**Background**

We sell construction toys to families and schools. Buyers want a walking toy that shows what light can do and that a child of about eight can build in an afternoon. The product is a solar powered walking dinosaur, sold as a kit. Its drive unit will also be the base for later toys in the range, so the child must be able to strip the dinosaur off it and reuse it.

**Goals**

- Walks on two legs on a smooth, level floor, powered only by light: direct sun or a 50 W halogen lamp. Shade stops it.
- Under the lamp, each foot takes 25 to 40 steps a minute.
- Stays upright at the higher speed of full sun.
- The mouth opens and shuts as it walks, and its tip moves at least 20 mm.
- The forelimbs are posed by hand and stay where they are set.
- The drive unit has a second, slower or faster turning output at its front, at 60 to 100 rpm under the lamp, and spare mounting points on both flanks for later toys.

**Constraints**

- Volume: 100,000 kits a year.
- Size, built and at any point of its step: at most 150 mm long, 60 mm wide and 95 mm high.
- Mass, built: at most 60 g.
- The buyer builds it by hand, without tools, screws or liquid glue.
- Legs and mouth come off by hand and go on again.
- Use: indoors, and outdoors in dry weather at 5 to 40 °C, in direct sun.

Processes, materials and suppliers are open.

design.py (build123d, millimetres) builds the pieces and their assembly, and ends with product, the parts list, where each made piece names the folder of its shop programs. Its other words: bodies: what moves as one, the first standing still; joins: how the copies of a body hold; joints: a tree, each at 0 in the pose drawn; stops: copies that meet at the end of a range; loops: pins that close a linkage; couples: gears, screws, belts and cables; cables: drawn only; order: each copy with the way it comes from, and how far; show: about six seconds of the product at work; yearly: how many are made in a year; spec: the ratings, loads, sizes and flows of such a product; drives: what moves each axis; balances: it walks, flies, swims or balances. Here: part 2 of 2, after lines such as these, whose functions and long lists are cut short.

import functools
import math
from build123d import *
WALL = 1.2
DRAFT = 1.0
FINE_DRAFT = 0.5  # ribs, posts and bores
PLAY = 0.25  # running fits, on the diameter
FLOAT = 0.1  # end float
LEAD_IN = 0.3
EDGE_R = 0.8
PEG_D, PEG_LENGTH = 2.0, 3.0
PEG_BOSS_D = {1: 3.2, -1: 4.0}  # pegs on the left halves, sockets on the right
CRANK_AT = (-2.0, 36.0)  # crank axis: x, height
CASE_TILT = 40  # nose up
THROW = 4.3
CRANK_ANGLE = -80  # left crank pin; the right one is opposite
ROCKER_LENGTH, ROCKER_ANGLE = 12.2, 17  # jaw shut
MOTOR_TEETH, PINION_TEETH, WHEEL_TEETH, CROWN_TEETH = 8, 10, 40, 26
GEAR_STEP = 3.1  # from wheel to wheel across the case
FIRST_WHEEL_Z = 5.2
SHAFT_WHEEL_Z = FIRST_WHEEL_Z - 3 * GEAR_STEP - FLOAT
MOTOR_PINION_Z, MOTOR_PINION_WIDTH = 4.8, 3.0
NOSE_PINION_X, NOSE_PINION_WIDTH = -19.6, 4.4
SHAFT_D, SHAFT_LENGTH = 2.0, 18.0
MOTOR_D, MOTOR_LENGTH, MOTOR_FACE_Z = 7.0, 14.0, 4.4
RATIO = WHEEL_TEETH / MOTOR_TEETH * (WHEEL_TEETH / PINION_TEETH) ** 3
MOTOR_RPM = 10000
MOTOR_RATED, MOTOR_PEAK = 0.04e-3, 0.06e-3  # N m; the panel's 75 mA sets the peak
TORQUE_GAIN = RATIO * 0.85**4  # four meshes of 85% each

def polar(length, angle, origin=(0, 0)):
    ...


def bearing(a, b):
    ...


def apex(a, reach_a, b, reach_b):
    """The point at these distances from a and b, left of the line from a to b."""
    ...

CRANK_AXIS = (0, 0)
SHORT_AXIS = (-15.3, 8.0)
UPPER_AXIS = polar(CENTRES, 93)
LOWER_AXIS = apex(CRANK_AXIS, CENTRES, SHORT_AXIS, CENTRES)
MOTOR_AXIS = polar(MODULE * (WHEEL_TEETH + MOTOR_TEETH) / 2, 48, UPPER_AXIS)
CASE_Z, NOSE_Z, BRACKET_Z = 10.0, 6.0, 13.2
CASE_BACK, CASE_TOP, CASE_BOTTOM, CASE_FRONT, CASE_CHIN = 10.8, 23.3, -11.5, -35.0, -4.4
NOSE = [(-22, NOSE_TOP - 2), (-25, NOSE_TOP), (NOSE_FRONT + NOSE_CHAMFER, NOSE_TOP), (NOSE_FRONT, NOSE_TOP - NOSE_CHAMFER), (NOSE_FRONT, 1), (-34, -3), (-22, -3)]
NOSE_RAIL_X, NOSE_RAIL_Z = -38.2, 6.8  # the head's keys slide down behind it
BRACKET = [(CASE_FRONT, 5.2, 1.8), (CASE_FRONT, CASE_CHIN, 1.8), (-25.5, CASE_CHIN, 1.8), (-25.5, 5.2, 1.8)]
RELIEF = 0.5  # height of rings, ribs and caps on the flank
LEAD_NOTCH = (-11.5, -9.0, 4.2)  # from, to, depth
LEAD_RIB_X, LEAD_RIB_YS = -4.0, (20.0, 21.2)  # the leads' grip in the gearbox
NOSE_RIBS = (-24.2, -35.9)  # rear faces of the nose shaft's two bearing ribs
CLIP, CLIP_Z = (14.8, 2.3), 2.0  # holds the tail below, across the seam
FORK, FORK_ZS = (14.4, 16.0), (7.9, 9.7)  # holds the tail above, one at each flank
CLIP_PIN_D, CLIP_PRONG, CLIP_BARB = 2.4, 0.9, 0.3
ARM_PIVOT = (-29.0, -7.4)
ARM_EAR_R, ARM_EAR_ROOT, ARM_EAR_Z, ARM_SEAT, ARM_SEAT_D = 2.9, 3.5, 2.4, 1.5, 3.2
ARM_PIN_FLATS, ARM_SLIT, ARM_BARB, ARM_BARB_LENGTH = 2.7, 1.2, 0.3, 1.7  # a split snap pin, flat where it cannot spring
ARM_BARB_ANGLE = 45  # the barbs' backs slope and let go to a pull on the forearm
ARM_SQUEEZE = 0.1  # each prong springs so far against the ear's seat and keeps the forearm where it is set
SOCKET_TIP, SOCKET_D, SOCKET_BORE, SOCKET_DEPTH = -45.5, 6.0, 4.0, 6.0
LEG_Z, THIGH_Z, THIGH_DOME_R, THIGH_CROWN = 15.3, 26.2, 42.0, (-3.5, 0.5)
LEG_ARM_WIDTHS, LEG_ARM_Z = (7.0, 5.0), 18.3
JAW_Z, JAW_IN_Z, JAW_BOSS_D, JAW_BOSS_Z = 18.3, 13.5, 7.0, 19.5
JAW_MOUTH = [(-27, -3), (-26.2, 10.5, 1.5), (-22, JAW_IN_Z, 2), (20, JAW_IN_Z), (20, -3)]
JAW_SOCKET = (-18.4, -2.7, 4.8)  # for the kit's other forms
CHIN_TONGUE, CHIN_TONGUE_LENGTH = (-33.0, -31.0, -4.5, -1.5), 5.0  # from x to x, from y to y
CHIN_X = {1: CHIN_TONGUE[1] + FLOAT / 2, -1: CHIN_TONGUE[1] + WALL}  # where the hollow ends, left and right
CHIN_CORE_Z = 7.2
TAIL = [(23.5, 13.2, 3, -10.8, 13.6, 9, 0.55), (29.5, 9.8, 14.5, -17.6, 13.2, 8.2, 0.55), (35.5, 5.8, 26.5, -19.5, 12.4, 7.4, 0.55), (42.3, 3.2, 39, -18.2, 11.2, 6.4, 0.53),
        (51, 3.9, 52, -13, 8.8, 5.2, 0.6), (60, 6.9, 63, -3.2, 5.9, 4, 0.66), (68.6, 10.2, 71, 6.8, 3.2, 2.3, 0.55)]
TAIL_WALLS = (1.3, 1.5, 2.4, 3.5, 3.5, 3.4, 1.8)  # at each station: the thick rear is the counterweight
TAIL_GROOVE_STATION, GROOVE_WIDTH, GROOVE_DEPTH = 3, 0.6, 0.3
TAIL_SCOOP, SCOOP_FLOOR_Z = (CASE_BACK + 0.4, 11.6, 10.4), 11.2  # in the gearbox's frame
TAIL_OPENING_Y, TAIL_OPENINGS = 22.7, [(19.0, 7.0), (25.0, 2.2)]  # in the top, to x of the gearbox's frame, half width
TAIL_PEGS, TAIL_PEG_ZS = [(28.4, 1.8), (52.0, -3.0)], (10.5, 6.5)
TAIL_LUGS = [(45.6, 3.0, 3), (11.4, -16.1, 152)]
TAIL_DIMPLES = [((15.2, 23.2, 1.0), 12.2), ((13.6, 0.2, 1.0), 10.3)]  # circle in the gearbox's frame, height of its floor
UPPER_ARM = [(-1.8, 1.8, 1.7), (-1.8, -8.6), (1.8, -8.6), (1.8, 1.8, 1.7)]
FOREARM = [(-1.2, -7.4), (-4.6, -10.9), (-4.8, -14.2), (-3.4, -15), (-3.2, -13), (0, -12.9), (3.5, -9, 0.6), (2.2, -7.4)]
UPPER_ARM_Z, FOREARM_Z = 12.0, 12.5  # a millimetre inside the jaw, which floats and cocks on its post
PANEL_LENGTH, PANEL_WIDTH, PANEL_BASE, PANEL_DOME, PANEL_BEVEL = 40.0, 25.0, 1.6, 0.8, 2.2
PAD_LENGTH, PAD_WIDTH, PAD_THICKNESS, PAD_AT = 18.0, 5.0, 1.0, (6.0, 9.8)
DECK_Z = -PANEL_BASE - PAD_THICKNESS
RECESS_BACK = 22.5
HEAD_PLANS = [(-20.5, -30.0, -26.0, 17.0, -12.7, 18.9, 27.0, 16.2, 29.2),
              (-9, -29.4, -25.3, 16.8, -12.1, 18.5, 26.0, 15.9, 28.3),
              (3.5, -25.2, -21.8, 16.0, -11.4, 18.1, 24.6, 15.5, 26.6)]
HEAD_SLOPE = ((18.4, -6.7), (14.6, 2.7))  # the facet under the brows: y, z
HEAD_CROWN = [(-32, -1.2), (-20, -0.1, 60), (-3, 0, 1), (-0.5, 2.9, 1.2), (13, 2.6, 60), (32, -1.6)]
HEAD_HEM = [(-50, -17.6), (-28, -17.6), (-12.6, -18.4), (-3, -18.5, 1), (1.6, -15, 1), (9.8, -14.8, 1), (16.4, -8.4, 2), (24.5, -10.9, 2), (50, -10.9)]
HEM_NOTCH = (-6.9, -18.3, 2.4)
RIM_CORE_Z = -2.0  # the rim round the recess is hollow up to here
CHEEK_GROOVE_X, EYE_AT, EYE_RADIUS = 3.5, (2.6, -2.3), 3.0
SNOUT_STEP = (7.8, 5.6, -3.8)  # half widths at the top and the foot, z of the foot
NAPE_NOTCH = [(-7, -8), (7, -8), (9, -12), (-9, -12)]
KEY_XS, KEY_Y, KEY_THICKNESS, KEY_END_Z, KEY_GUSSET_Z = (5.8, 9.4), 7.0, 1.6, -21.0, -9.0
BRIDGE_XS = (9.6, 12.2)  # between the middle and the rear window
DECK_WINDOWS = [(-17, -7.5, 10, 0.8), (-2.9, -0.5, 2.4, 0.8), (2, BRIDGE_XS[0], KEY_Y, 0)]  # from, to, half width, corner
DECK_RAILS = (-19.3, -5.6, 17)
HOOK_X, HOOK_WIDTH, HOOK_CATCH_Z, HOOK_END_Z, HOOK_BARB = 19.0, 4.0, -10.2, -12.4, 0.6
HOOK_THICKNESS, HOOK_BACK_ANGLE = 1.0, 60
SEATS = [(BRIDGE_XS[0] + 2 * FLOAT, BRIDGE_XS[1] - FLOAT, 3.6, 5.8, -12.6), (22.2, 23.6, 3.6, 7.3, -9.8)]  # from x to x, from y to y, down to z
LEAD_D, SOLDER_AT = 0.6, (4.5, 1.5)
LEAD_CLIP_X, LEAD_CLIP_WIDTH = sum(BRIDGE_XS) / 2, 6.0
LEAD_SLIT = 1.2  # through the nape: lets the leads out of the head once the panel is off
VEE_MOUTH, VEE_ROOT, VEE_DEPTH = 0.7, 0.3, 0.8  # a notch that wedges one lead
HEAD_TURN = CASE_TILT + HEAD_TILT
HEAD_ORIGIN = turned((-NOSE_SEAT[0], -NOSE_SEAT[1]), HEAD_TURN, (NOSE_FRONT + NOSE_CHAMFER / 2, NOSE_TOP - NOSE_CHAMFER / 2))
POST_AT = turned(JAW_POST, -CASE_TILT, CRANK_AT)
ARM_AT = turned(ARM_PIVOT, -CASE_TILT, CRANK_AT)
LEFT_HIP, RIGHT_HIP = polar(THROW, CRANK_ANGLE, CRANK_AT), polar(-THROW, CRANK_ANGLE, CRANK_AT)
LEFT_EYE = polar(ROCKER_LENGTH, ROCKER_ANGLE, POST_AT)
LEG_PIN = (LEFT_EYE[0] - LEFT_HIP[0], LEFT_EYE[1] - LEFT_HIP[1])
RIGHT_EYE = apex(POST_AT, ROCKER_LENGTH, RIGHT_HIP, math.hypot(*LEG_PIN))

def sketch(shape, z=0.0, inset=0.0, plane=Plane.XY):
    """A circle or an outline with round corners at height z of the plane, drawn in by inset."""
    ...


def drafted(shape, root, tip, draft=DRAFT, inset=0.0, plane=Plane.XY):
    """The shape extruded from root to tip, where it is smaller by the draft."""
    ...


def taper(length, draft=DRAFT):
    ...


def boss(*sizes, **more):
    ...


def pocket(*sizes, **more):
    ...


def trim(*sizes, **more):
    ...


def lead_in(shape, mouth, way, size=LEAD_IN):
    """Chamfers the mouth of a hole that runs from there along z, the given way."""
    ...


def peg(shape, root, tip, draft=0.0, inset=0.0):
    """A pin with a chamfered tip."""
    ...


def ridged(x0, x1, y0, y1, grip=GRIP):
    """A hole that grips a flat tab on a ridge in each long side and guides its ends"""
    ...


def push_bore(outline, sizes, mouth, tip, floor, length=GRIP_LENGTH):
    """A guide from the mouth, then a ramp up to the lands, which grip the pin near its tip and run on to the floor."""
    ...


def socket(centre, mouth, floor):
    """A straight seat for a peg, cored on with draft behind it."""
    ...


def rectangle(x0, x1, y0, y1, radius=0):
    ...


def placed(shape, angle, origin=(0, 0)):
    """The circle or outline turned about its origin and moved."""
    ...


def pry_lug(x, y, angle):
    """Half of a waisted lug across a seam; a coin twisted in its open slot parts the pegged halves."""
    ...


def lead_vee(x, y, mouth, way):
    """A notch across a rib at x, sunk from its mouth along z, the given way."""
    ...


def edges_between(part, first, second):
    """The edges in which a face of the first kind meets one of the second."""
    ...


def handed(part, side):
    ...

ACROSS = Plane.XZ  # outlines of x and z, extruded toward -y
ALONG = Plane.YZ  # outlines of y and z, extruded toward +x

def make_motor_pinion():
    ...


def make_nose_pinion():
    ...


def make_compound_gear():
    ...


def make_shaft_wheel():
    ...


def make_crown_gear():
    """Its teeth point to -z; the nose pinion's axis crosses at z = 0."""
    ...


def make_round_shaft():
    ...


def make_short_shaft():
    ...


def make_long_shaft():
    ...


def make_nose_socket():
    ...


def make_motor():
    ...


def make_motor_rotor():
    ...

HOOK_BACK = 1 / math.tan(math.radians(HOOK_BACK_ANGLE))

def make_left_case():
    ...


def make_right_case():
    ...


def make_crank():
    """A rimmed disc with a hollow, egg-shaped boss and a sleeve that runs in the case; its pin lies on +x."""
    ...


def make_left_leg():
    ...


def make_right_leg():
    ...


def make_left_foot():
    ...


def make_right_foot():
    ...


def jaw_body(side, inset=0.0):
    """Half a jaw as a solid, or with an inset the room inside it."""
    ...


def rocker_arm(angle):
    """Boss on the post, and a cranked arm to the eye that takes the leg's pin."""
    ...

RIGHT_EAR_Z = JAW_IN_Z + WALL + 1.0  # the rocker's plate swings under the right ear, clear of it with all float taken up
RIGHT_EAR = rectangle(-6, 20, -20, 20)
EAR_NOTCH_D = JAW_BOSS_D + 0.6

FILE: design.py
def jaw_half(side):
    with BuildPart() as jaw:
        add(jaw_body(side))
        fillet(edges_between(jaw.part, lambda face: face.normal_at().Z > 0.05, lambda face: 0 < face.normal_at().Z < 0.02), EDGE_R - 0.2)
        room = jaw_body(side, WALL) & drafted(rectangle(CHIN_X[side], 20, -20, 20), -2, 30)
        room -= drafted(JAW_SOCKET, JAW_IN_Z - 1, JAW_Z, -DRAFT)
        add(room if side > 0 else room - drafted((0, 0, EAR_NOTCH_D + 2 * WALL), JAW_Z, 0), mode=Mode.SUBTRACT)
        pocket(JAW_MOUTH, -20, 20, 0, plane=ACROSS)
        pocket((*JAW_SOCKET[:2], PEG_D), JAW_IN_Z, JAW_Z - WALL)
        if side > 0:
            rocker_arm(ROCKER_ANGLE)
            peg(rectangle(*CHIN_TONGUE), 0, -CHIN_TONGUE_LENGTH)
        else:
            pocket(RIGHT_EAR, 0, RIGHT_EAR_Z, 0)
            pocket((0, 0, EAR_NOTCH_D), JAW_Z + 1, JAW_IN_Z)
            push_bore(ridged, CHIN_TONGUE, 0, CHIN_TONGUE_LENGTH, CHIN_TONGUE_LENGTH + LEAD_IN)
            pocket(ridged(*CHIN_TONGUE), CHIN_TONGUE_LENGTH + LEAD_IN, CHIN_CORE_Z)
            lead_in(ridged(*CHIN_TONGUE), 0, 1)
    return handed(jaw.part, side)


def make_left_jaw():
    return jaw_half(1)


def make_right_jaw():
    return jaw_half(-1)


def make_rocker():
    with BuildPart() as rocker:
        rocker_arm(0)
    return handed(rocker.part, -1)


# ---- Tail
def tail_section(station, inset):
    x0, y0, x1, y1, flank, belly, crease = station
    length = math.hypot(x1 - x0, y1 - y0)
    down = Vector(x1 - x0, y1 - y0, 0) / length
    plane = Plane(origin=(x0, y0, 0), x_dir=down, z_dir=down.cross(Vector(0, 0, 1)))
    radius, base = min(1.6, length / 6), -max(2, inset + RELIEF)
    return sketch([(-0.1, base), (length + 0.1, base), (length - 0.06 * belly, belly, radius), (crease * length, flank, 2 * radius), (0.06 * flank, flank - length / 40, radius)], 0, inset, plane)


@functools.cache
def tail_body(inset=0.0):
    """Half the tail as a solid, or with an inset (one, or one for each station) the room inside it."""
    insets = inset if isinstance(inset, tuple) else (inset,) * len(TAIL)
    stations = TAIL if insets[0] < WALL / 2 else TAIL[:-1] + [tuple(a + (b - a) * 0.6 for a, b in zip(*TAIL[-2:]))]
    return Solid.make_loft([tail_section(station, wall).outer_wire() for station, wall in zip(stations, insets)])


def in_tail(shape):
    return placed(shape, -CASE_TILT)


TAIL_FRONT = in_tail(rectangle(-20, TAIL_SCOOP[0], -30, 40))


def tail_openings():
    """Outline and half width of the openings for the gearbox's clip and forks, and of those in the top."""
    room = CLIP_PIN_D / 2 + CLIP_PRONG + RELIEF
    return [(in_tail(rectangle(CASE_BACK - 1, x + room, y - room, y + room)), width) for (x, y), width in ((CLIP, CLIP_Z + FLOAT), (FORK, SCOOP_FLOOR_Z - WALL))] + [
        (in_tail(rectangle(CASE_BACK - 1, end, TAIL_OPENING_Y, 35)), width) for end, width in TAIL_OPENINGS]


def tail_half(side):
    x0, y0, x1, y1 = TAIL[TAIL_GROOVE_STATION][:4]
    groove = placed(rectangle(-5, 30, -GROOVE_WIDTH / 2, GROOVE_WIDTH / 2), bearing((x0, y0), (x1, y1)), (x0, y0))
    pegs = [(in_tail(CLIP), CLIP_Z + FLOAT, TAIL_PEG_ZS[0]), *zip(TAIL_PEGS, (0, 0), TAIL_PEG_ZS)]
    ceiling, web = SCOOP_FLOOR_Z - WALL, PEG_BOSS_D[side] / 2 - LEAD_IN
    with BuildPart() as tail:
        add(tail_body())
        add(drafted(groove, 0, 15, -DRAFT) - tail_body(GROOVE_DEPTH), mode=Mode.SUBTRACT)
        for lug in TAIL_LUGS:
            pry_lug(*lug)
        pocket(TAIL_FRONT, -3, 15, -DRAFT)
        pocket(in_tail(TAIL_SCOOP), SCOOP_FLOOR_Z, 15, -DRAFT)
        pocket(in_tail(TAIL_SCOOP), TAIL[0][4] - 1.3, 15, -40, -LEAD_IN / 2)
        for dimple, floor in TAIL_DIMPLES:
            pocket(in_tail(dimple), 15, floor, 0)
        # The hollow leaves the front wall, the scoop's floor, a pad for the fork's pin, and the pegs' bosses
        room = tail_body(TAIL_WALLS) - drafted(TAIL_FRONT, -3, 15, -DRAFT, -WALL)
        for shape in (TAIL_SCOOP, (*FORK, CLIP_PIN_D)):
            room -= drafted(in_tail(shape), ceiling, 15, -DRAFT, -WALL)
        for centre, start, _ in pegs:
            room -= drafted((*centre, PEG_BOSS_D[side]), start, 15, -FINE_DRAFT)
        room -= drafted(in_tail(rectangle(TAIL_SCOOP[0], CLIP[0], CLIP[1] - web, CLIP[1] + web)), CLIP_Z + FLOAT, 15, -FINE_DRAFT)
        add(room, mode=Mode.SUBTRACT)
        pocket(rectangle(-10, 80, -30, 30), 0, -5, 0)
        for shape, width in tail_openings():
            pocket(shape, 0, width)
        boss(in_tail((*FORK, CLIP_PIN_D)), ceiling, FORK_ZS[0] - FLOAT, FINE_DRAFT)
        for centre, start, floor in pegs:
            if side > 0:
                peg((*centre, PEG_D), -start, -start - PEG_LENGTH)
            else:
                socket(centre, start, floor)
        if side > 0:
            boss(in_tail((*CLIP, CLIP_PIN_D + taper(2 * CLIP_Z, FINE_DRAFT))), CLIP_Z + FLOAT, -CLIP_Z - FLOAT, FINE_DRAFT)
    return handed(tail.part, side)


def make_left_tail():
    return tail_half(1)


def make_right_tail():
    return tail_half(-1)


# ---- Forearms
def forearm(side):
    inner, ledge = CASE_Z + FLOAT, ARM_EAR_Z - FLOAT
    crest, tip = ledge - ARM_BARB / math.tan(math.radians(ARM_BARB_ANGLE)), ledge - ARM_BARB_LENGTH
    with BuildPart() as arm:
        boss(UPPER_ARM, inner, UPPER_ARM_Z, 0)
        boss(FOREARM, inner, FOREARM_Z - 0.4, 0)
        boss(FOREARM, FOREARM_Z - 0.4, FOREARM_Z, 45)
        # Prongs and barbs have the seat's own curve, so that they fit it once they have sprung in
        for way in (1, -1):
            shank, barb = ((0, way * offset, ARM_SEAT_D) for offset in (ARM_SQUEEZE, ARM_SQUEEZE + ARM_BARB))
            prong = drafted(shank, inner, crest, 0) + drafted(barb, crest, ledge + LEAD_IN, ARM_BARB_ANGLE)
            prong += drafted(barb, crest, crest - LEAD_IN, 0) + drafted(barb, crest - LEAD_IN, tip, 25)
            add(prong & drafted(rectangle(-ARM_PIN_FLATS / 2, ARM_PIN_FLATS / 2, way * ARM_SLIT / 2, way * ARM_SEAT_D), inner, tip, 0))
    return handed(arm.part, side)


def make_left_forearm():
    return forearm(1)


def make_right_forearm():
    return forearm(-1)


# ---- Head
def head_plan(row, inset):
    z, snout, x0, y0, x1, y1, x2, y2, nape = row
    half = [(x0, y0, 1.9), (x1, y1, 6), (16, y1, 40), (x2, y2, 1.9)]
    return sketch([(snout, 0, 50), *((x, -y, r) for x, y, r in half), (nape, 0, 70), *half[::-1]], z, inset)


@functools.cache
def head_body(inset=0.0):
    """The head's walls as a solid, or with an inset the room inside them."""
    (y0, z0), (y1, z1) = HEAD_SLOPE
    half = [(y0 + (y1 - y0) * (z - z0) / (z1 - z0), z) for z in (-30, 8)]
    with BuildPart() as body:
        loft([head_plan(row, inset) for row in HEAD_PLANS])
        trim(half + [(-y, z) for y, z in half[::-1]], -40, 40, 0, inset, ALONG)
    return body.part


def under_hem(rise=0.0):
    return drafted([(x, z + rise, *radius) for x, z, *radius in HEAD_HEM] + [(50, -50), (-50, -50)], -50, 50, 0, plane=ACROSS)


RECESS = rectangle(-PANEL_LENGTH / 2 - PLAY, RECESS_BACK, -PANEL_WIDTH / 2 - PLAY, PANEL_WIDTH / 2 + PLAY, 0.4)
HOOK_Y, HOOK_CREST_Z = NOSE_Z + FLOAT / 2, HOOK_CATCH_Z - HOOK_BARB * HOOK_BACK
REAR_WINDOW = rectangle(BRIDGE_XS[1], HOOK_X + HOOK_WIDTH / 2 + 1, -HOOK_Y - FLOAT, HOOK_Y + FLOAT)
KEY_FACE_X, KEY_BACK_X = NOSE_RAIL_X + FLOAT / 2, CASE_FRONT + taper(NOSE_Z) - FLOAT / 2


def in_head(outline, inset=0.0, half_width=10):
    """An outline of the gearbox's frame, extruded across the head."""
    return drafted(placed(placed(outline, 0, (-HEAD_ORIGIN[0], -HEAD_ORIGIN[1])), -HEAD_TURN), -half_width, half_width, 0, inset, ACROSS)


def head_key(way):
    """A stiff leg from the deck, with a foot that fills the groove behind the nose's rail"""
    front, back = KEY_XS
    shank = [(KEY_Y, DECK_Z), (NOSE_RAIL_Z + FLOAT / 2, KEY_END_Z), (KEY_Y + KEY_THICKNESS - LEAD_IN, KEY_END_Z), (KEY_Y + KEY_THICKNESS, DECK_Z)]
    foot = [(HOOK_Y, HOOK_CATCH_Z), (HOOK_Y + FLOAT, KEY_END_Z), (KEY_Y, KEY_END_Z), (KEY_Y, HOOK_CATCH_Z)]
    shank, foot = (drafted([(way * y, z) for y, z in outline], 0, 30, 0, plane=ALONG) for outline in (shank, foot))
    key = (shank + (foot & in_head(rectangle(KEY_FACE_X, 0, -30, 30)))) - in_head(rectangle(KEY_BACK_X, 0, -30, 30))
    return key & drafted(rectangle(front, back, -10, 10), DECK_Z, KEY_END_Z, FINE_DRAFT)


def make_head():
    (y0, z0), (y1, z1) = HEAD_SLOPE
    ceiling = DECK_Z - WALL
    with BuildPart() as head:
        add(head_body())
        fillet(edges_between(head.part, lambda face: face.geom_type == GeomType.PLANE and 0.3 < face.normal_at().Z < 0.5, lambda face: abs(face.normal_at().Z) < 0.3), 2 * EDGE_R)
        trim(HEAD_CROWN + [(32, -30), (-32, -30)], -25, 25, 0, plane=ACROSS)
        fillet(edges_between(head.part, lambda face: face.normal_at().Z > 0.55, lambda face: face.normal_at().Z > -0.5), EDGE_R)
        add((head_body(WALL) & drafted(rectangle(-40, 40, -30, 30), RIM_CORE_Z, -30, 0)) - drafted(RECESS, ceiling, 0, -DRAFT, -WALL), mode=Mode.SUBTRACT)
        add(under_hem(), mode=Mode.SUBTRACT)
        pocket(HEM_NOTCH, -25, 25, 0, plane=ACROSS)
        pocket(NAPE_NOTCH, 20, 32, 0, plane=ALONG)
        # Recess for the panel, with rails beside its pads
        pocket(RECESS, DECK_Z, 5, -DRAFT)
        for x in DECK_RAILS:
            for way in (1, -1):
                boss(rectangle(x - WALL, x + WALL / 2, way * (HOOK_Y + 2), way * (PANEL_WIDTH / 2 + 1)), DECK_Z, -PANEL_BASE - FLOAT)
        for start, end, width, corner in DECK_WINDOWS:
            pocket(rectangle(start, end, -width, width, corner), DECK_Z + 1, ceiling - 1, 0)
        pocket(REAR_WINDOW, DECK_Z + 1, ceiling - 1, 0)
        # Slit for the leads, from the rear window out through the nape
        pocket(rectangle(REAR_WINDOW[1][0] - 1, 32, -LEAD_SLIT / 2, LEAD_SLIT / 2), 5, -15, 0)
        # Clip for the leads, shut by the panel
        boss(rectangle(LEAD_CLIP_X - WALL / 2, LEAD_CLIP_X + WALL / 2, -LEAD_CLIP_WIDTH / 2, LEAD_CLIP_WIDTH / 2), DECK_Z, -PANEL_BASE - FLOAT)
        for way in (1, -1):
            lead_vee(LEAD_CLIP_X, way * SOLDER_AT[1], -PANEL_BASE - FLOAT, -1)
        # Step in the snout
        top, low, step_z = SNOUT_STEP
        step = drafted([(-top, 1), (-low, step_z), (low, step_z), (top, 1)], -32, -22, 0, plane=ALONG)
        add(step - head_body(GROOVE_DEPTH), mode=Mode.SUBTRACT)
        for way in (1, -1):
            pocket(rectangle(CHEEK_GROOVE_X - GROOVE_WIDTH / 2, CHEEK_GROOVE_X + GROOVE_WIDTH / 2, way * (HEAD_PLANS[0][5] - GROOVE_DEPTH), way * 25), -20, 0, -2)
            facet = Plane(origin=(EYE_AT[0], way * (y0 + (y1 - y0) * (EYE_AT[1] - z0) / (z1 - z0)), EYE_AT[1]), x_dir=(0, way * (y1 - y0), z1 - z0), z_dir=(0, way * (z1 - z0), y0 - y1))
            pocket([polar(EYE_RADIUS, 72 * k) for k in range(5)], 0.05, -PLAY, 60, plane=facet)
            # Key, with a gusset to the rim
            add(head_key(way))
            middle = sum(KEY_XS) / 2
            gusset = [(way * (KEY_Y + 1), DECK_Z), (way * (KEY_Y + 1), KEY_GUSSET_Z), (way * RECESS[2][1], ceiling - WALL), (way * (RECESS[2][1] + 1), ceiling), (way * (RECESS[2][1] + 1), DECK_Z)]
            add(drafted(gusset, 0, 30, 0, plane=ALONG) & drafted(rectangle(middle - WALL / 2, middle + WALL / 2, -20, 20), DECK_Z, KEY_GUSSET_Z, FINE_DRAFT))
            # Hook that catches in the nose's window; its steep back lets go to a firm pull along the rails
            hook = [(HOOK_Y + FLOAT, DECK_Z), (HOOK_Y, HOOK_CATCH_Z), (HOOK_Y - HOOK_BARB, HOOK_CREST_Z), (HOOK_Y - HOOK_BARB, HOOK_CREST_Z - LEAD_IN),
                    (HOOK_Y + FLOAT, HOOK_END_Z), (HOOK_Y + HOOK_THICKNESS - FLOAT, HOOK_END_Z), (HOOK_Y + HOOK_THICKNESS + FLOAT, DECK_Z)]
            add(drafted([(way * y, z) for y, z in hook], 0, 30, 0, plane=ALONG) & drafted(rectangle(HOOK_X - HOOK_WIDTH / 2, HOOK_X + HOOK_WIDTH / 2, -10, 10), DECK_Z, HOOK_END_Z, FINE_DRAFT))
            # Legs that stand on the nose's front and top faces; the rear ones straddle it
            for front, back, inner, outer, end in SEATS:
                seat = drafted(rectangle(front, back, way * inner, way * outer), ceiling + FLOAT, end, FINE_DRAFT)
                add(seat - in_head(NOSE, taper(inner), HOOK_Y))
    return head.part


def make_solar_panel():
    cell = rectangle(-PANEL_LENGTH / 2, PANEL_LENGTH / 2, -PANEL_WIDTH / 2, PANEL_WIDTH / 2)
    with BuildPart() as panel:
        boss(cell, -PANEL_BASE, 0, 0)
        boss(cell, 0, PANEL_DOME, math.degrees(math.atan2(PANEL_BEVEL, PANEL_DOME)))
        for way in (1, -1):
            boss((SOLDER_AT[0], way * SOLDER_AT[1], 2), -PANEL_BASE, -PANEL_BASE - RELIEF, 30)
    return panel.part


PAD = rectangle(-PAD_LENGTH / 2, PAD_LENGTH / 2, -PAD_WIDTH / 2, PAD_WIDTH / 2, 0.5)


def make_foam_pad():
    with BuildPart() as pad:
        boss(PAD, 0, PAD_THICKNESS, 0)
    return pad.part


# ---- Places in the toy
def flank(at, angle=0.0):
    """A frame whose x and y are the toy's length and height, and whose z points to the left flank."""
    return Location((at[0], 0, at[1]), (90, 0, 0)) * Rot(0, 0, angle)


GEARBOX = flank(CRANK_AT, -CASE_TILT)
HEAD = GEARBOX * Location((*HEAD_ORIGIN, 0), (0, 0, HEAD_TURN)) * Rot(-90, 0, 0)
RIGHT_LEG_TURN = bearing(RIGHT_HIP, RIGHT_EYE) - bearing(LEFT_HIP, LEFT_EYE)
UNDER_HIP = Pos(0, -LEFT_HIP[1], 0) * Rot(-90, 0, 0)


def on_axis(axis, z=0.0, angle=0.0):
    return GEARBOX * Location((*axis, z), (0, 0, angle))


def on_nose(x, way=-1, angle=0.0):
    """On the nose axis at x, with z pointing that way along it."""
    return GEARBOX * Pos(x, SHORT_AXIS[1], 0) * Rot(0, 90 * way, 0) * Rot(0, 0, angle)


def meshed(axis, teeth, mate, mate_teeth, mate_angle):
    """The angle at which a gear's teeth lie in its mate's gaps."""
    line = bearing(mate, axis)
    return line + 180 + 180 / teeth - (mate_angle - line) * mate_teeth / teeth


LONG_ANGLE = CRANK_ANGLE + CASE_TILT
THIRD_ANGLE = meshed(LOWER_AXIS, PINION_TEETH, CRANK_AXIS, WHEEL_TEETH, LONG_ANGLE)
SECOND_ANGLE = meshed(CRANK_AXIS, PINION_TEETH, LOWER_AXIS, WHEEL_TEETH, THIRD_ANGLE)
FIRST_ANGLE = meshed(UPPER_AXIS, PINION_TEETH, CRANK_AXIS, WHEEL_TEETH, SECOND_ANGLE)
MOTOR_ANGLE = meshed(MOTOR_AXIS, MOTOR_TEETH, UPPER_AXIS, WHEEL_TEETH, FIRST_ANGLE)
SHORT_ANGLE = meshed(SHORT_AXIS, WHEEL_TEETH, LOWER_AXIS, PINION_TEETH, THIRD_ANGLE)
NOSE_ANGLE = 180 / PINION_TEETH - (SHORT_ANGLE - 180) * CROWN_TEETH / PINION_TEETH

if __name__ == "__main__":
    compound_gear, shaft_wheel, round_shaft, crank, foam_pad = make_compound_gear(), make_shaft_wheel(), make_round_shaft(), make_crank(), make_foam_pad()
    assembly = Compound(children=[
        GEARBOX * make_right_case(),  # Right case-1
        GEARBOX * make_left_case(),  # Left case-1
        on_axis(MOTOR_AXIS, MOTOR_FACE_Z) * make_motor(),  # Motor-1
        on_axis(MOTOR_AXIS, MOTOR_FACE_Z, MOTOR_ANGLE) * make_motor_rotor(),  # Motor rotor-1
        on_axis(MOTOR_AXIS, MOTOR_PINION_Z, MOTOR_ANGLE) * make_motor_pinion(),  # Motor pinion-1
        on_axis(UPPER_AXIS) * round_shaft,  # Round shaft-1
        on_axis(LOWER_AXIS) * round_shaft,  # Round shaft-2
        on_nose(NOSE_PINION_X - SHAFT_LENGTH / 2) * round_shaft,  # Round shaft-3
        on_axis(UPPER_AXIS, FIRST_WHEEL_Z, FIRST_ANGLE) * compound_gear,  # Compound gear-1
        on_axis(CRANK_AXIS, FIRST_WHEEL_Z - GEAR_STEP, SECOND_ANGLE) * compound_gear,  # Compound gear-2
        on_axis(LOWER_AXIS, FIRST_WHEEL_Z - 2 * GEAR_STEP, THIRD_ANGLE) * compound_gear,  # Compound gear-3
        on_axis(CRANK_AXIS, 0, LONG_ANGLE) * make_long_shaft(),  # Long shaft-1
        on_axis(CRANK_AXIS, SHAFT_WHEEL_Z, LONG_ANGLE) * shaft_wheel,  # Shaft wheel-1
        on_axis(SHORT_AXIS, 0, SHORT_ANGLE) * make_short_shaft(),  # Short shaft-1
        on_axis(SHORT_AXIS, SHAFT_WHEEL_Z, SHORT_ANGLE) * shaft_wheel,  # Shaft wheel-2
        on_axis(SHORT_AXIS, 0, SHORT_ANGLE) * make_crown_gear(),  # Crown gear-1
        on_nose(NOSE_PINION_X, -1, NOSE_ANGLE) * make_nose_pinion(),  # Nose pinion-1
        on_nose(SOCKET_TIP, 1) * make_nose_socket(),  # Nose socket-1
        flank(CRANK_AT, CRANK_ANGLE) * crank,  # Crank-1
        flank(CRANK_AT, CRANK_ANGLE) * Rot(0, 180, 0) * crank,  # Crank-2
        flank(LEFT_HIP) * make_left_leg(),  # Left leg-1
        flank(LEFT_HIP) * UNDER_HIP * make_left_foot(),  # Left foot-1
        flank(RIGHT_HIP, RIGHT_LEG_TURN) * make_right_leg(),  # Right leg-1
        flank(RIGHT_HIP, RIGHT_LEG_TURN) * UNDER_HIP * make_right_foot(),  # Right foot-1
        flank(POST_AT) * make_left_jaw(),  # Left jaw-1
        flank(POST_AT) * make_right_jaw(),  # Right jaw-1
        flank(POST_AT, bearing(POST_AT, RIGHT_EYE)) * make_rocker(),  # Rocker-1
        flank(ARM_AT) * make_left_forearm(),  # Left forearm-1
        flank(ARM_AT) * make_right_forearm(),  # Right forearm-1
        flank(CRANK_AT) * make_left_tail(),  # Left tail-1
        flank(CRANK_AT) * make_right_tail(),  # Right tail-1
        HEAD * make_head(),  # Head-1
        *[HEAD * Pos(PAD_AT[0], way * PAD_AT[1], DECK_Z) * foam_pad for way in (1, -1)],  # Foam pad
        HEAD * make_solar_panel(),  # Solar panel-1
    ])

ORANGE, SMOKE = "#ee4418 plastic", "#38342e clear"


def made(name, material, finish):
    return {name: {"folder": name.lower().replace(" ", "_"), "material": material, "finish": finish}}


PIECES = {}
for names, material, finish in (
    (("Head", "Left jaw", "Right jaw", "Left leg", "Right leg", "Left tail", "Right tail", "Left forearm", "Right forearm", "Nose socket"), "ABS", ORANGE),
    (("Left case", "Right case", "Crank", "Rocker", "Left foot", "Right foot"), "ABS", SMOKE),
    (("Motor pinion", "Nose pinion", "Shaft wheel"), "acetal (POM)", "white plastic"),
    (("Compound gear",), "acetal (POM)", "#e8c818 plastic"),
    (("Crown gear",), "acetal (POM)", "#d82020 plastic"),
    (("Round shaft", "Short shaft", "Long shaft"), "cold-heading steel C10C", "nickel"),
    (("Foam pad",), "foam", "white foam"),
):
    for name in names:
        PIECES |= made(name, material, finish)
MOTOR = "coreless DC motor 7 x 14, 1.2 V, 10000 rpm"
LEFT = [0, -1, 0]  # every axis but the nose's runs across the toy
NOSE_WAY = [-math.cos(math.radians(CASE_TILT)), 0, math.sin(math.radians(CASE_TILT))]


def spot(frame, *point):
    return list((frame * Pos(*point)).position)


def heading(frame, *way):
    return list(((frame * Pos(*way)).position - frame.position).normalized())


def hinge(name, on, at, **more):
    return {"name": name, "type": "hinge", "on": on, "moves": name, "at": at, "axis": LEFT, **more}


def rocker_angle(hip_reach):
    """The rocker's angle when its eye is that far from the crank axis."""
    return bearing(POST_AT, apex(POST_AT, ROCKER_LENGTH, CRANK_AT, hip_reach))


def arm_stop(corner, way):
    """The angle at which a forearm, swung that way, meets this lower corner of the bracket."""
    x, y, radius = corner
    centre, reach = (x - way * radius, y + radius), radius - taper(CASE_Z) + UPPER_ARM[-1][0]
    angle = bearing(ARM_PIVOT, centre) - way * math.degrees(math.asin(reach / math.dist(ARM_PIVOT, centre))) + 90 - CASE_TILT
    return round((angle + 180) % 360 - 180, 1)


def lead(way, finish):
    """One lead, from its solder pad to the motor's back."""
    lane, notch, grip = 0.7 * way, LEAD_NOTCH[0] + 0.8, LEAD_RIB_YS[way > 0]
    channel, back = (3.7 + 0.5 * way, 20.9 + 0.3 * way), MOTOR_FACE_Z - MOTOR_LENGTH
    route = [
        # Through the head's clip
        *((HEAD, (x, way * SOLDER_AT[1], -PANEL_BASE - RELIEF), (1, 0, 0)) for x in (SOLDER_AT[0], LEAD_CLIP_X + WALL)),
        # Slack to take the head off, tucked into its right cheek
        (HEAD, (15.5 - lane / 2, 7, -4.7), (0.1, 1, -0.2)), (HEAD, (19.5, 13.4 + lane, -8 + lane / 2), (1, 0, -0.4)),
        (HEAD, (24.9, 8, -10.6 + lane), (0.5, -1, 0)), (HEAD, (29.5, 3.2 + lane, -10.6 + lane), (1, -0.4, -0.2)),
        # Into the gearbox's notch, through its grip and along the motor
        (GEARBOX, (-14.2, 27, -2.8 - lane), (1, 0.2, 0.2)), (GEARBOX, (notch, CASE_TOP + 0.5, -1.6 - lane), (0, -1, 0.2)),
        *((GEARBOX, (LEAD_RIB_X + x, grip, -VEE_DEPTH / 2), (1, 0, 0)) for x in (-3 * WALL, WALL)),
        *((GEARBOX, (*channel, z), (0, 0, -1)) for z in (-6.5, back)),
        # Round to the motor's back
        (GEARBOX, (channel[0] + 0.6, channel[1] - 1.9, back - 2), (0.3, -1, 0)), (GEARBOX, (channel[0] + 1.2, channel[1] - 3.8, back), (0, 0, 1)),
    ]
    return {"d": LEAD_D, "finish": finish, "through": [["frame", spot(frame, *point), heading(frame, *direction)] for frame, point, direction in route]}


SWING = [rocker_angle(math.hypot(*LEG_PIN) + way * THROW) for way in (-1, 1)]
ARM_RANGE = [arm_stop(BRACKET[1], -1), arm_stop(BRACKET[2], 1)]
RIGHT_ROCKER_ANGLE = bearing(POST_AT, RIGHT_EYE)
OUT, IN, UP = LEFT, [0, 1, 0], heading(HEAD, 0, 0, 1)
product = {
    "name": "Solar walking dinosaur kit",
    "yearly": 100000,
    "pieces": PIECES | {
        "Motor": {"bought": MOTOR, "material": "steel", "finish": "nickel", "grams": 2.5},
        "Motor rotor": {"bought": MOTOR, "material": "steel", "finish": "steel"},
        "Solar panel": {"bought": "solar panel 40 x 25, 3 V 75 mA", "material": "epoxy", "finish": "#14284e plastic", "grams": 3.8},
    },
    "bodies": {
        "frame": ["Right case-1", "Left case-1"],
        "cranks": ["Long shaft-1", "Shaft wheel-1", "Crank-1", "Crank-2"],
        "third gear": ["Compound gear-3"],
        "second gear": ["Compound gear-2"],
        "first gear": ["Compound gear-1"],
        "rotor": ["Motor rotor-1", "Motor pinion-1"],
        "crown": ["Short shaft-1", "Shaft wheel-2", "Crown gear-1"],
        "nose": ["Round shaft-3", "Nose pinion-1", "Nose socket-1"],
        "left leg": ["Left leg-1", "Left foot-1"],
        "right leg": ["Right leg-1", "Right foot-1"],
        "jaw": ["Left jaw-1", "Right jaw-1"],
        "rocker": ["Rocker-1"],
        "left forearm": ["Left forearm-1"],
        "right forearm": ["Right forearm-1"],
    },
    "joins": [
        ["Left case-1", "Right case-1", "press"], ["Motor-1", "Right case-1", "press"], ["Motor pinion-1", "Motor rotor-1", "press"],
        *([piece, "Long shaft-1", "press"] for piece in ("Shaft wheel-1", "Crank-1", "Crank-2")),
        *([piece, "Short shaft-1", "press"] for piece in ("Shaft wheel-2", "Crown gear-1")),
        *([piece, "Round shaft-3", "press"] for piece in ("Nose pinion-1", "Nose socket-1")),
        *([f"{side} foot-1", f"{side} leg-1", "press"] for side in ("Left", "Right")),
        ["Left jaw-1", "Right jaw-1", "press"], ["Left tail-1", "Right tail-1", "press"],
        *([piece, f"{side} case-1", "snap"] for piece in ("Head-1", "Left tail-1") for side in ("Left", "Right")),
        ["Right tail-1", "Right case-1", "snap"],
        *([f"{side} forearm-1", f"{side} case-1", "snap"] for side in ("Left", "Right")),
        # Each leg, the jaw and the rocker are kept on by the barb of their own pivot
        ["Left leg-1", "Crank-1", "snap"], ["Right leg-1", "Crank-2", "snap"], ["Left jaw-1", "Left case-1", "snap"], ["Rocker-1", "Right case-1", "snap"],
        # The pads are self-adhesive on both faces
        *([f"Foam pad-{k}", piece, "glue"] for k in (1, 2) for piece in ("Head-1", "Solar panel-1")),
    ],

    "joints": [
        hinge("cranks", "frame", spot(GEARBOX, *CRANK_AXIS, 0)),
        hinge("third gear", "frame", spot(GEARBOX, *LOWER_AXIS, 0)),
        # The second gear idles on the crank shaft, which turns in the frame on the same axis
        hinge("second gear", "frame", spot(GEARBOX, *CRANK_AXIS, 0)),
        hinge("first gear", "frame", spot(GEARBOX, *UPPER_AXIS, 0)),
        hinge("rotor", "frame", spot(GEARBOX, *MOTOR_AXIS, 0)),
        hinge("crown", "frame", spot(GEARBOX, *SHORT_AXIS, 0)),
        hinge("nose", "frame", spot(GEARBOX, NOSE_RIBS[0], SHORT_AXIS[1], 0), axis=NOSE_WAY),
        hinge("left leg", "cranks", spot(flank(LEFT_HIP), 0, 0, LEG_ARM_Z)),
        hinge("right leg", "cranks", spot(flank(RIGHT_HIP), 0, 0, -LEG_ARM_Z)),
        hinge("jaw", "frame", spot(flank(POST_AT), 0, 0, LEG_Z), range=[angle - ROCKER_ANGLE for angle in SWING]),
        hinge("rocker", "frame", spot(flank(POST_AT), 0, 0, -LEG_Z), range=[angle - RIGHT_ROCKER_ANGLE for angle in SWING]),
        *(hinge(f"{side.lower()} forearm", "frame", spot(flank(ARM_AT), 0, 0, way * (CASE_Z - WALL / 2)), range=ARM_RANGE, holds_by=[f"{side} forearm-1", f"{side} case-1"])
          for side, way in (("Left", 1), ("Right", -1))),
    ],
    "stops": [{"joint": f"{side.lower()} forearm", "at": angle, "between": [f"{side} forearm-1", f"{side} case-1"]} for side in ("Left", "Right") for angle in ARM_RANGE],
    "loops": [
        {"between": ["left leg", "jaw"], "at": spot(flank(LEFT_EYE), 0, 0, LEG_ARM_Z + WALL / 2), "axis": LEFT},
        {"between": ["right leg", "rocker"], "at": spot(flank(RIGHT_EYE), 0, 0, -LEG_ARM_Z - WALL / 2), "axis": LEFT},
    ],
    "couples": [
        {"follows": "third gear", "drive": "cranks", "ratio": -WHEEL_TEETH / PINION_TEETH, "between": ["Compound gear-3", "Shaft wheel-1"]},
        {"follows": "second gear", "drive": "third gear", "ratio": -WHEEL_TEETH / PINION_TEETH, "between": ["Compound gear-2", "Compound gear-3"]},
        {"follows": "first gear", "drive": "second gear", "ratio": -WHEEL_TEETH / PINION_TEETH, "between": ["Compound gear-1", "Compound gear-2"]},
        {"follows": "rotor", "drive": "first gear", "ratio": -WHEEL_TEETH / MOTOR_TEETH, "between": ["Motor pinion-1", "Compound gear-1"]},
        {"follows": "crown", "drive": "third gear", "ratio": -PINION_TEETH / WHEEL_TEETH, "between": ["Shaft wheel-2", "Compound gear-3"]},
        {"follows": "nose", "drive": "crown", "ratio": -CROWN_TEETH / PINION_TEETH, "between": ["Nose pinion-1", "Crown gear-1"]},
    ],
    "drives": [{"joint": "cranks", "by": ["Motor-1", "Motor rotor-1"], "rated": MOTOR_RATED * TORQUE_GAIN, "peak": MOTOR_PEAK * TORQUE_GAIN, "speed": 6 * MOTOR_RPM / RATIO}],
    "balances": True,
    # One rail: the panel, 3 V open and 75 mA shorted, feeds the motor directly by a red and a black lead.
    # In full sun it stays near 2.7 V, over the motor's rating, and the toy walks about twice as fast; the kit has no regulator.
    # There is no driver, sensor, brake or switch: shade stops the toy.
    "cables": [lead(1, "red plastic"), lead(-1, "black plastic")],
    "order": [
        {"put": ["Right case-1"]},
        # Panel and motor come wired: the leads slip in through the head's slit before the panel is stuck in, and the head hangs by them till it is put on
        {"group": "head", "steps": [{"put": ["Head-1"]}, {"put": ["Foam pad-1", "Foam pad-2"], "from": UP, "travel": 10}, {"put": ["Solar panel-1"], "from": UP, "travel": 10}]},
        {"group": "motor", "steps": [{"put": ["Motor-1", "Motor rotor-1"]}, {"put": ["Motor pinion-1"], "from": OUT, "travel": 10}]},
        {"put": ["@motor"], "from": OUT, "travel": 30},
        {"put": ["Round shaft-1", "Round shaft-2"], "from": OUT, "travel": 25},
        # The maker presses both white wheels up to their collars; each crank is pressed against the shaft's far end, not against the wheel
        {"group": "long", "steps": [{"put": ["Long shaft-1"]}, {"put": ["Shaft wheel-1"], "from": IN, "travel": 20}]},
        {"put": ["@long"], "from": OUT, "travel": 30},
        {"put": ["Crank-2"], "from": IN, "travel": 15},
        {"group": "short", "steps": [{"put": ["Short shaft-1"]}, {"put": ["Shaft wheel-2"], "from": IN, "travel": 15}]},
        {"put": ["@short"], "from": OUT, "travel": 30},
        *({"put": [f"Compound gear-{k}"], "from": OUT, "travel": 25} for k in (3, 2, 1)),
        {"group": "nose", "steps": [{"put": ["Round shaft-3"]}, {"put": ["Nose socket-1"], "from": NOSE_WAY, "travel": 10},
                                    {"put": ["Nose pinion-1"], "from": [-v for v in NOSE_WAY], "travel": 10}]},
        {"put": ["@nose"], "from": OUT, "travel": 25},
        {"put": ["Crown gear-1"], "from": OUT, "travel": 20},
        {"put": ["Left case-1"], "from": OUT, "travel": 25},
        {"put": ["Crank-1"], "from": OUT, "travel": 15},
        {"put": ["Left forearm-1"], "from": OUT, "travel": 15},
        {"put": ["Right forearm-1"], "from": IN, "travel": 15},
        {"group": "tail", "steps": [{"put": ["Left tail-1"]}, {"put": ["Right tail-1"], "from": IN, "travel": 15}]},
        {"put": ["@tail"], "from": heading(GEARBOX, 1, 0, 0), "travel": 20},
        {"put": ["@head"], "from": heading(GEARBOX, 0, 1, 0), "travel": 30},
        *(step for side, way in (("Left", OUT), ("Right", IN)) for step in (
            {"group": side, "steps": [{"put": [f"{side} leg-1"]}, {"put": [f"{side} foot-1"], "from": heading(flank(CRANK_AT, RIGHT_LEG_TURN * (side == "Right")), 0, -1, 0), "travel": 10}]},
            {"put": [f"@{side}"], "from": way, "travel": 45})),
        {"put": ["Rocker-1"], "from": IN, "travel": 15},
        {"put": ["Left jaw-1"], "from": OUT, "travel": 30},
        {"put": ["Right jaw-1"], "from": IN, "travel": 30},
    ],
    "show": [{"move": {"cranks": 1080}, "seconds": 1080 * RATIO / (6 * MOTOR_RPM), "steady": True}],
    "spec": {"size": [136, 53, 78], "grams": 50, "volts": 3, "watts": 0.1},
}
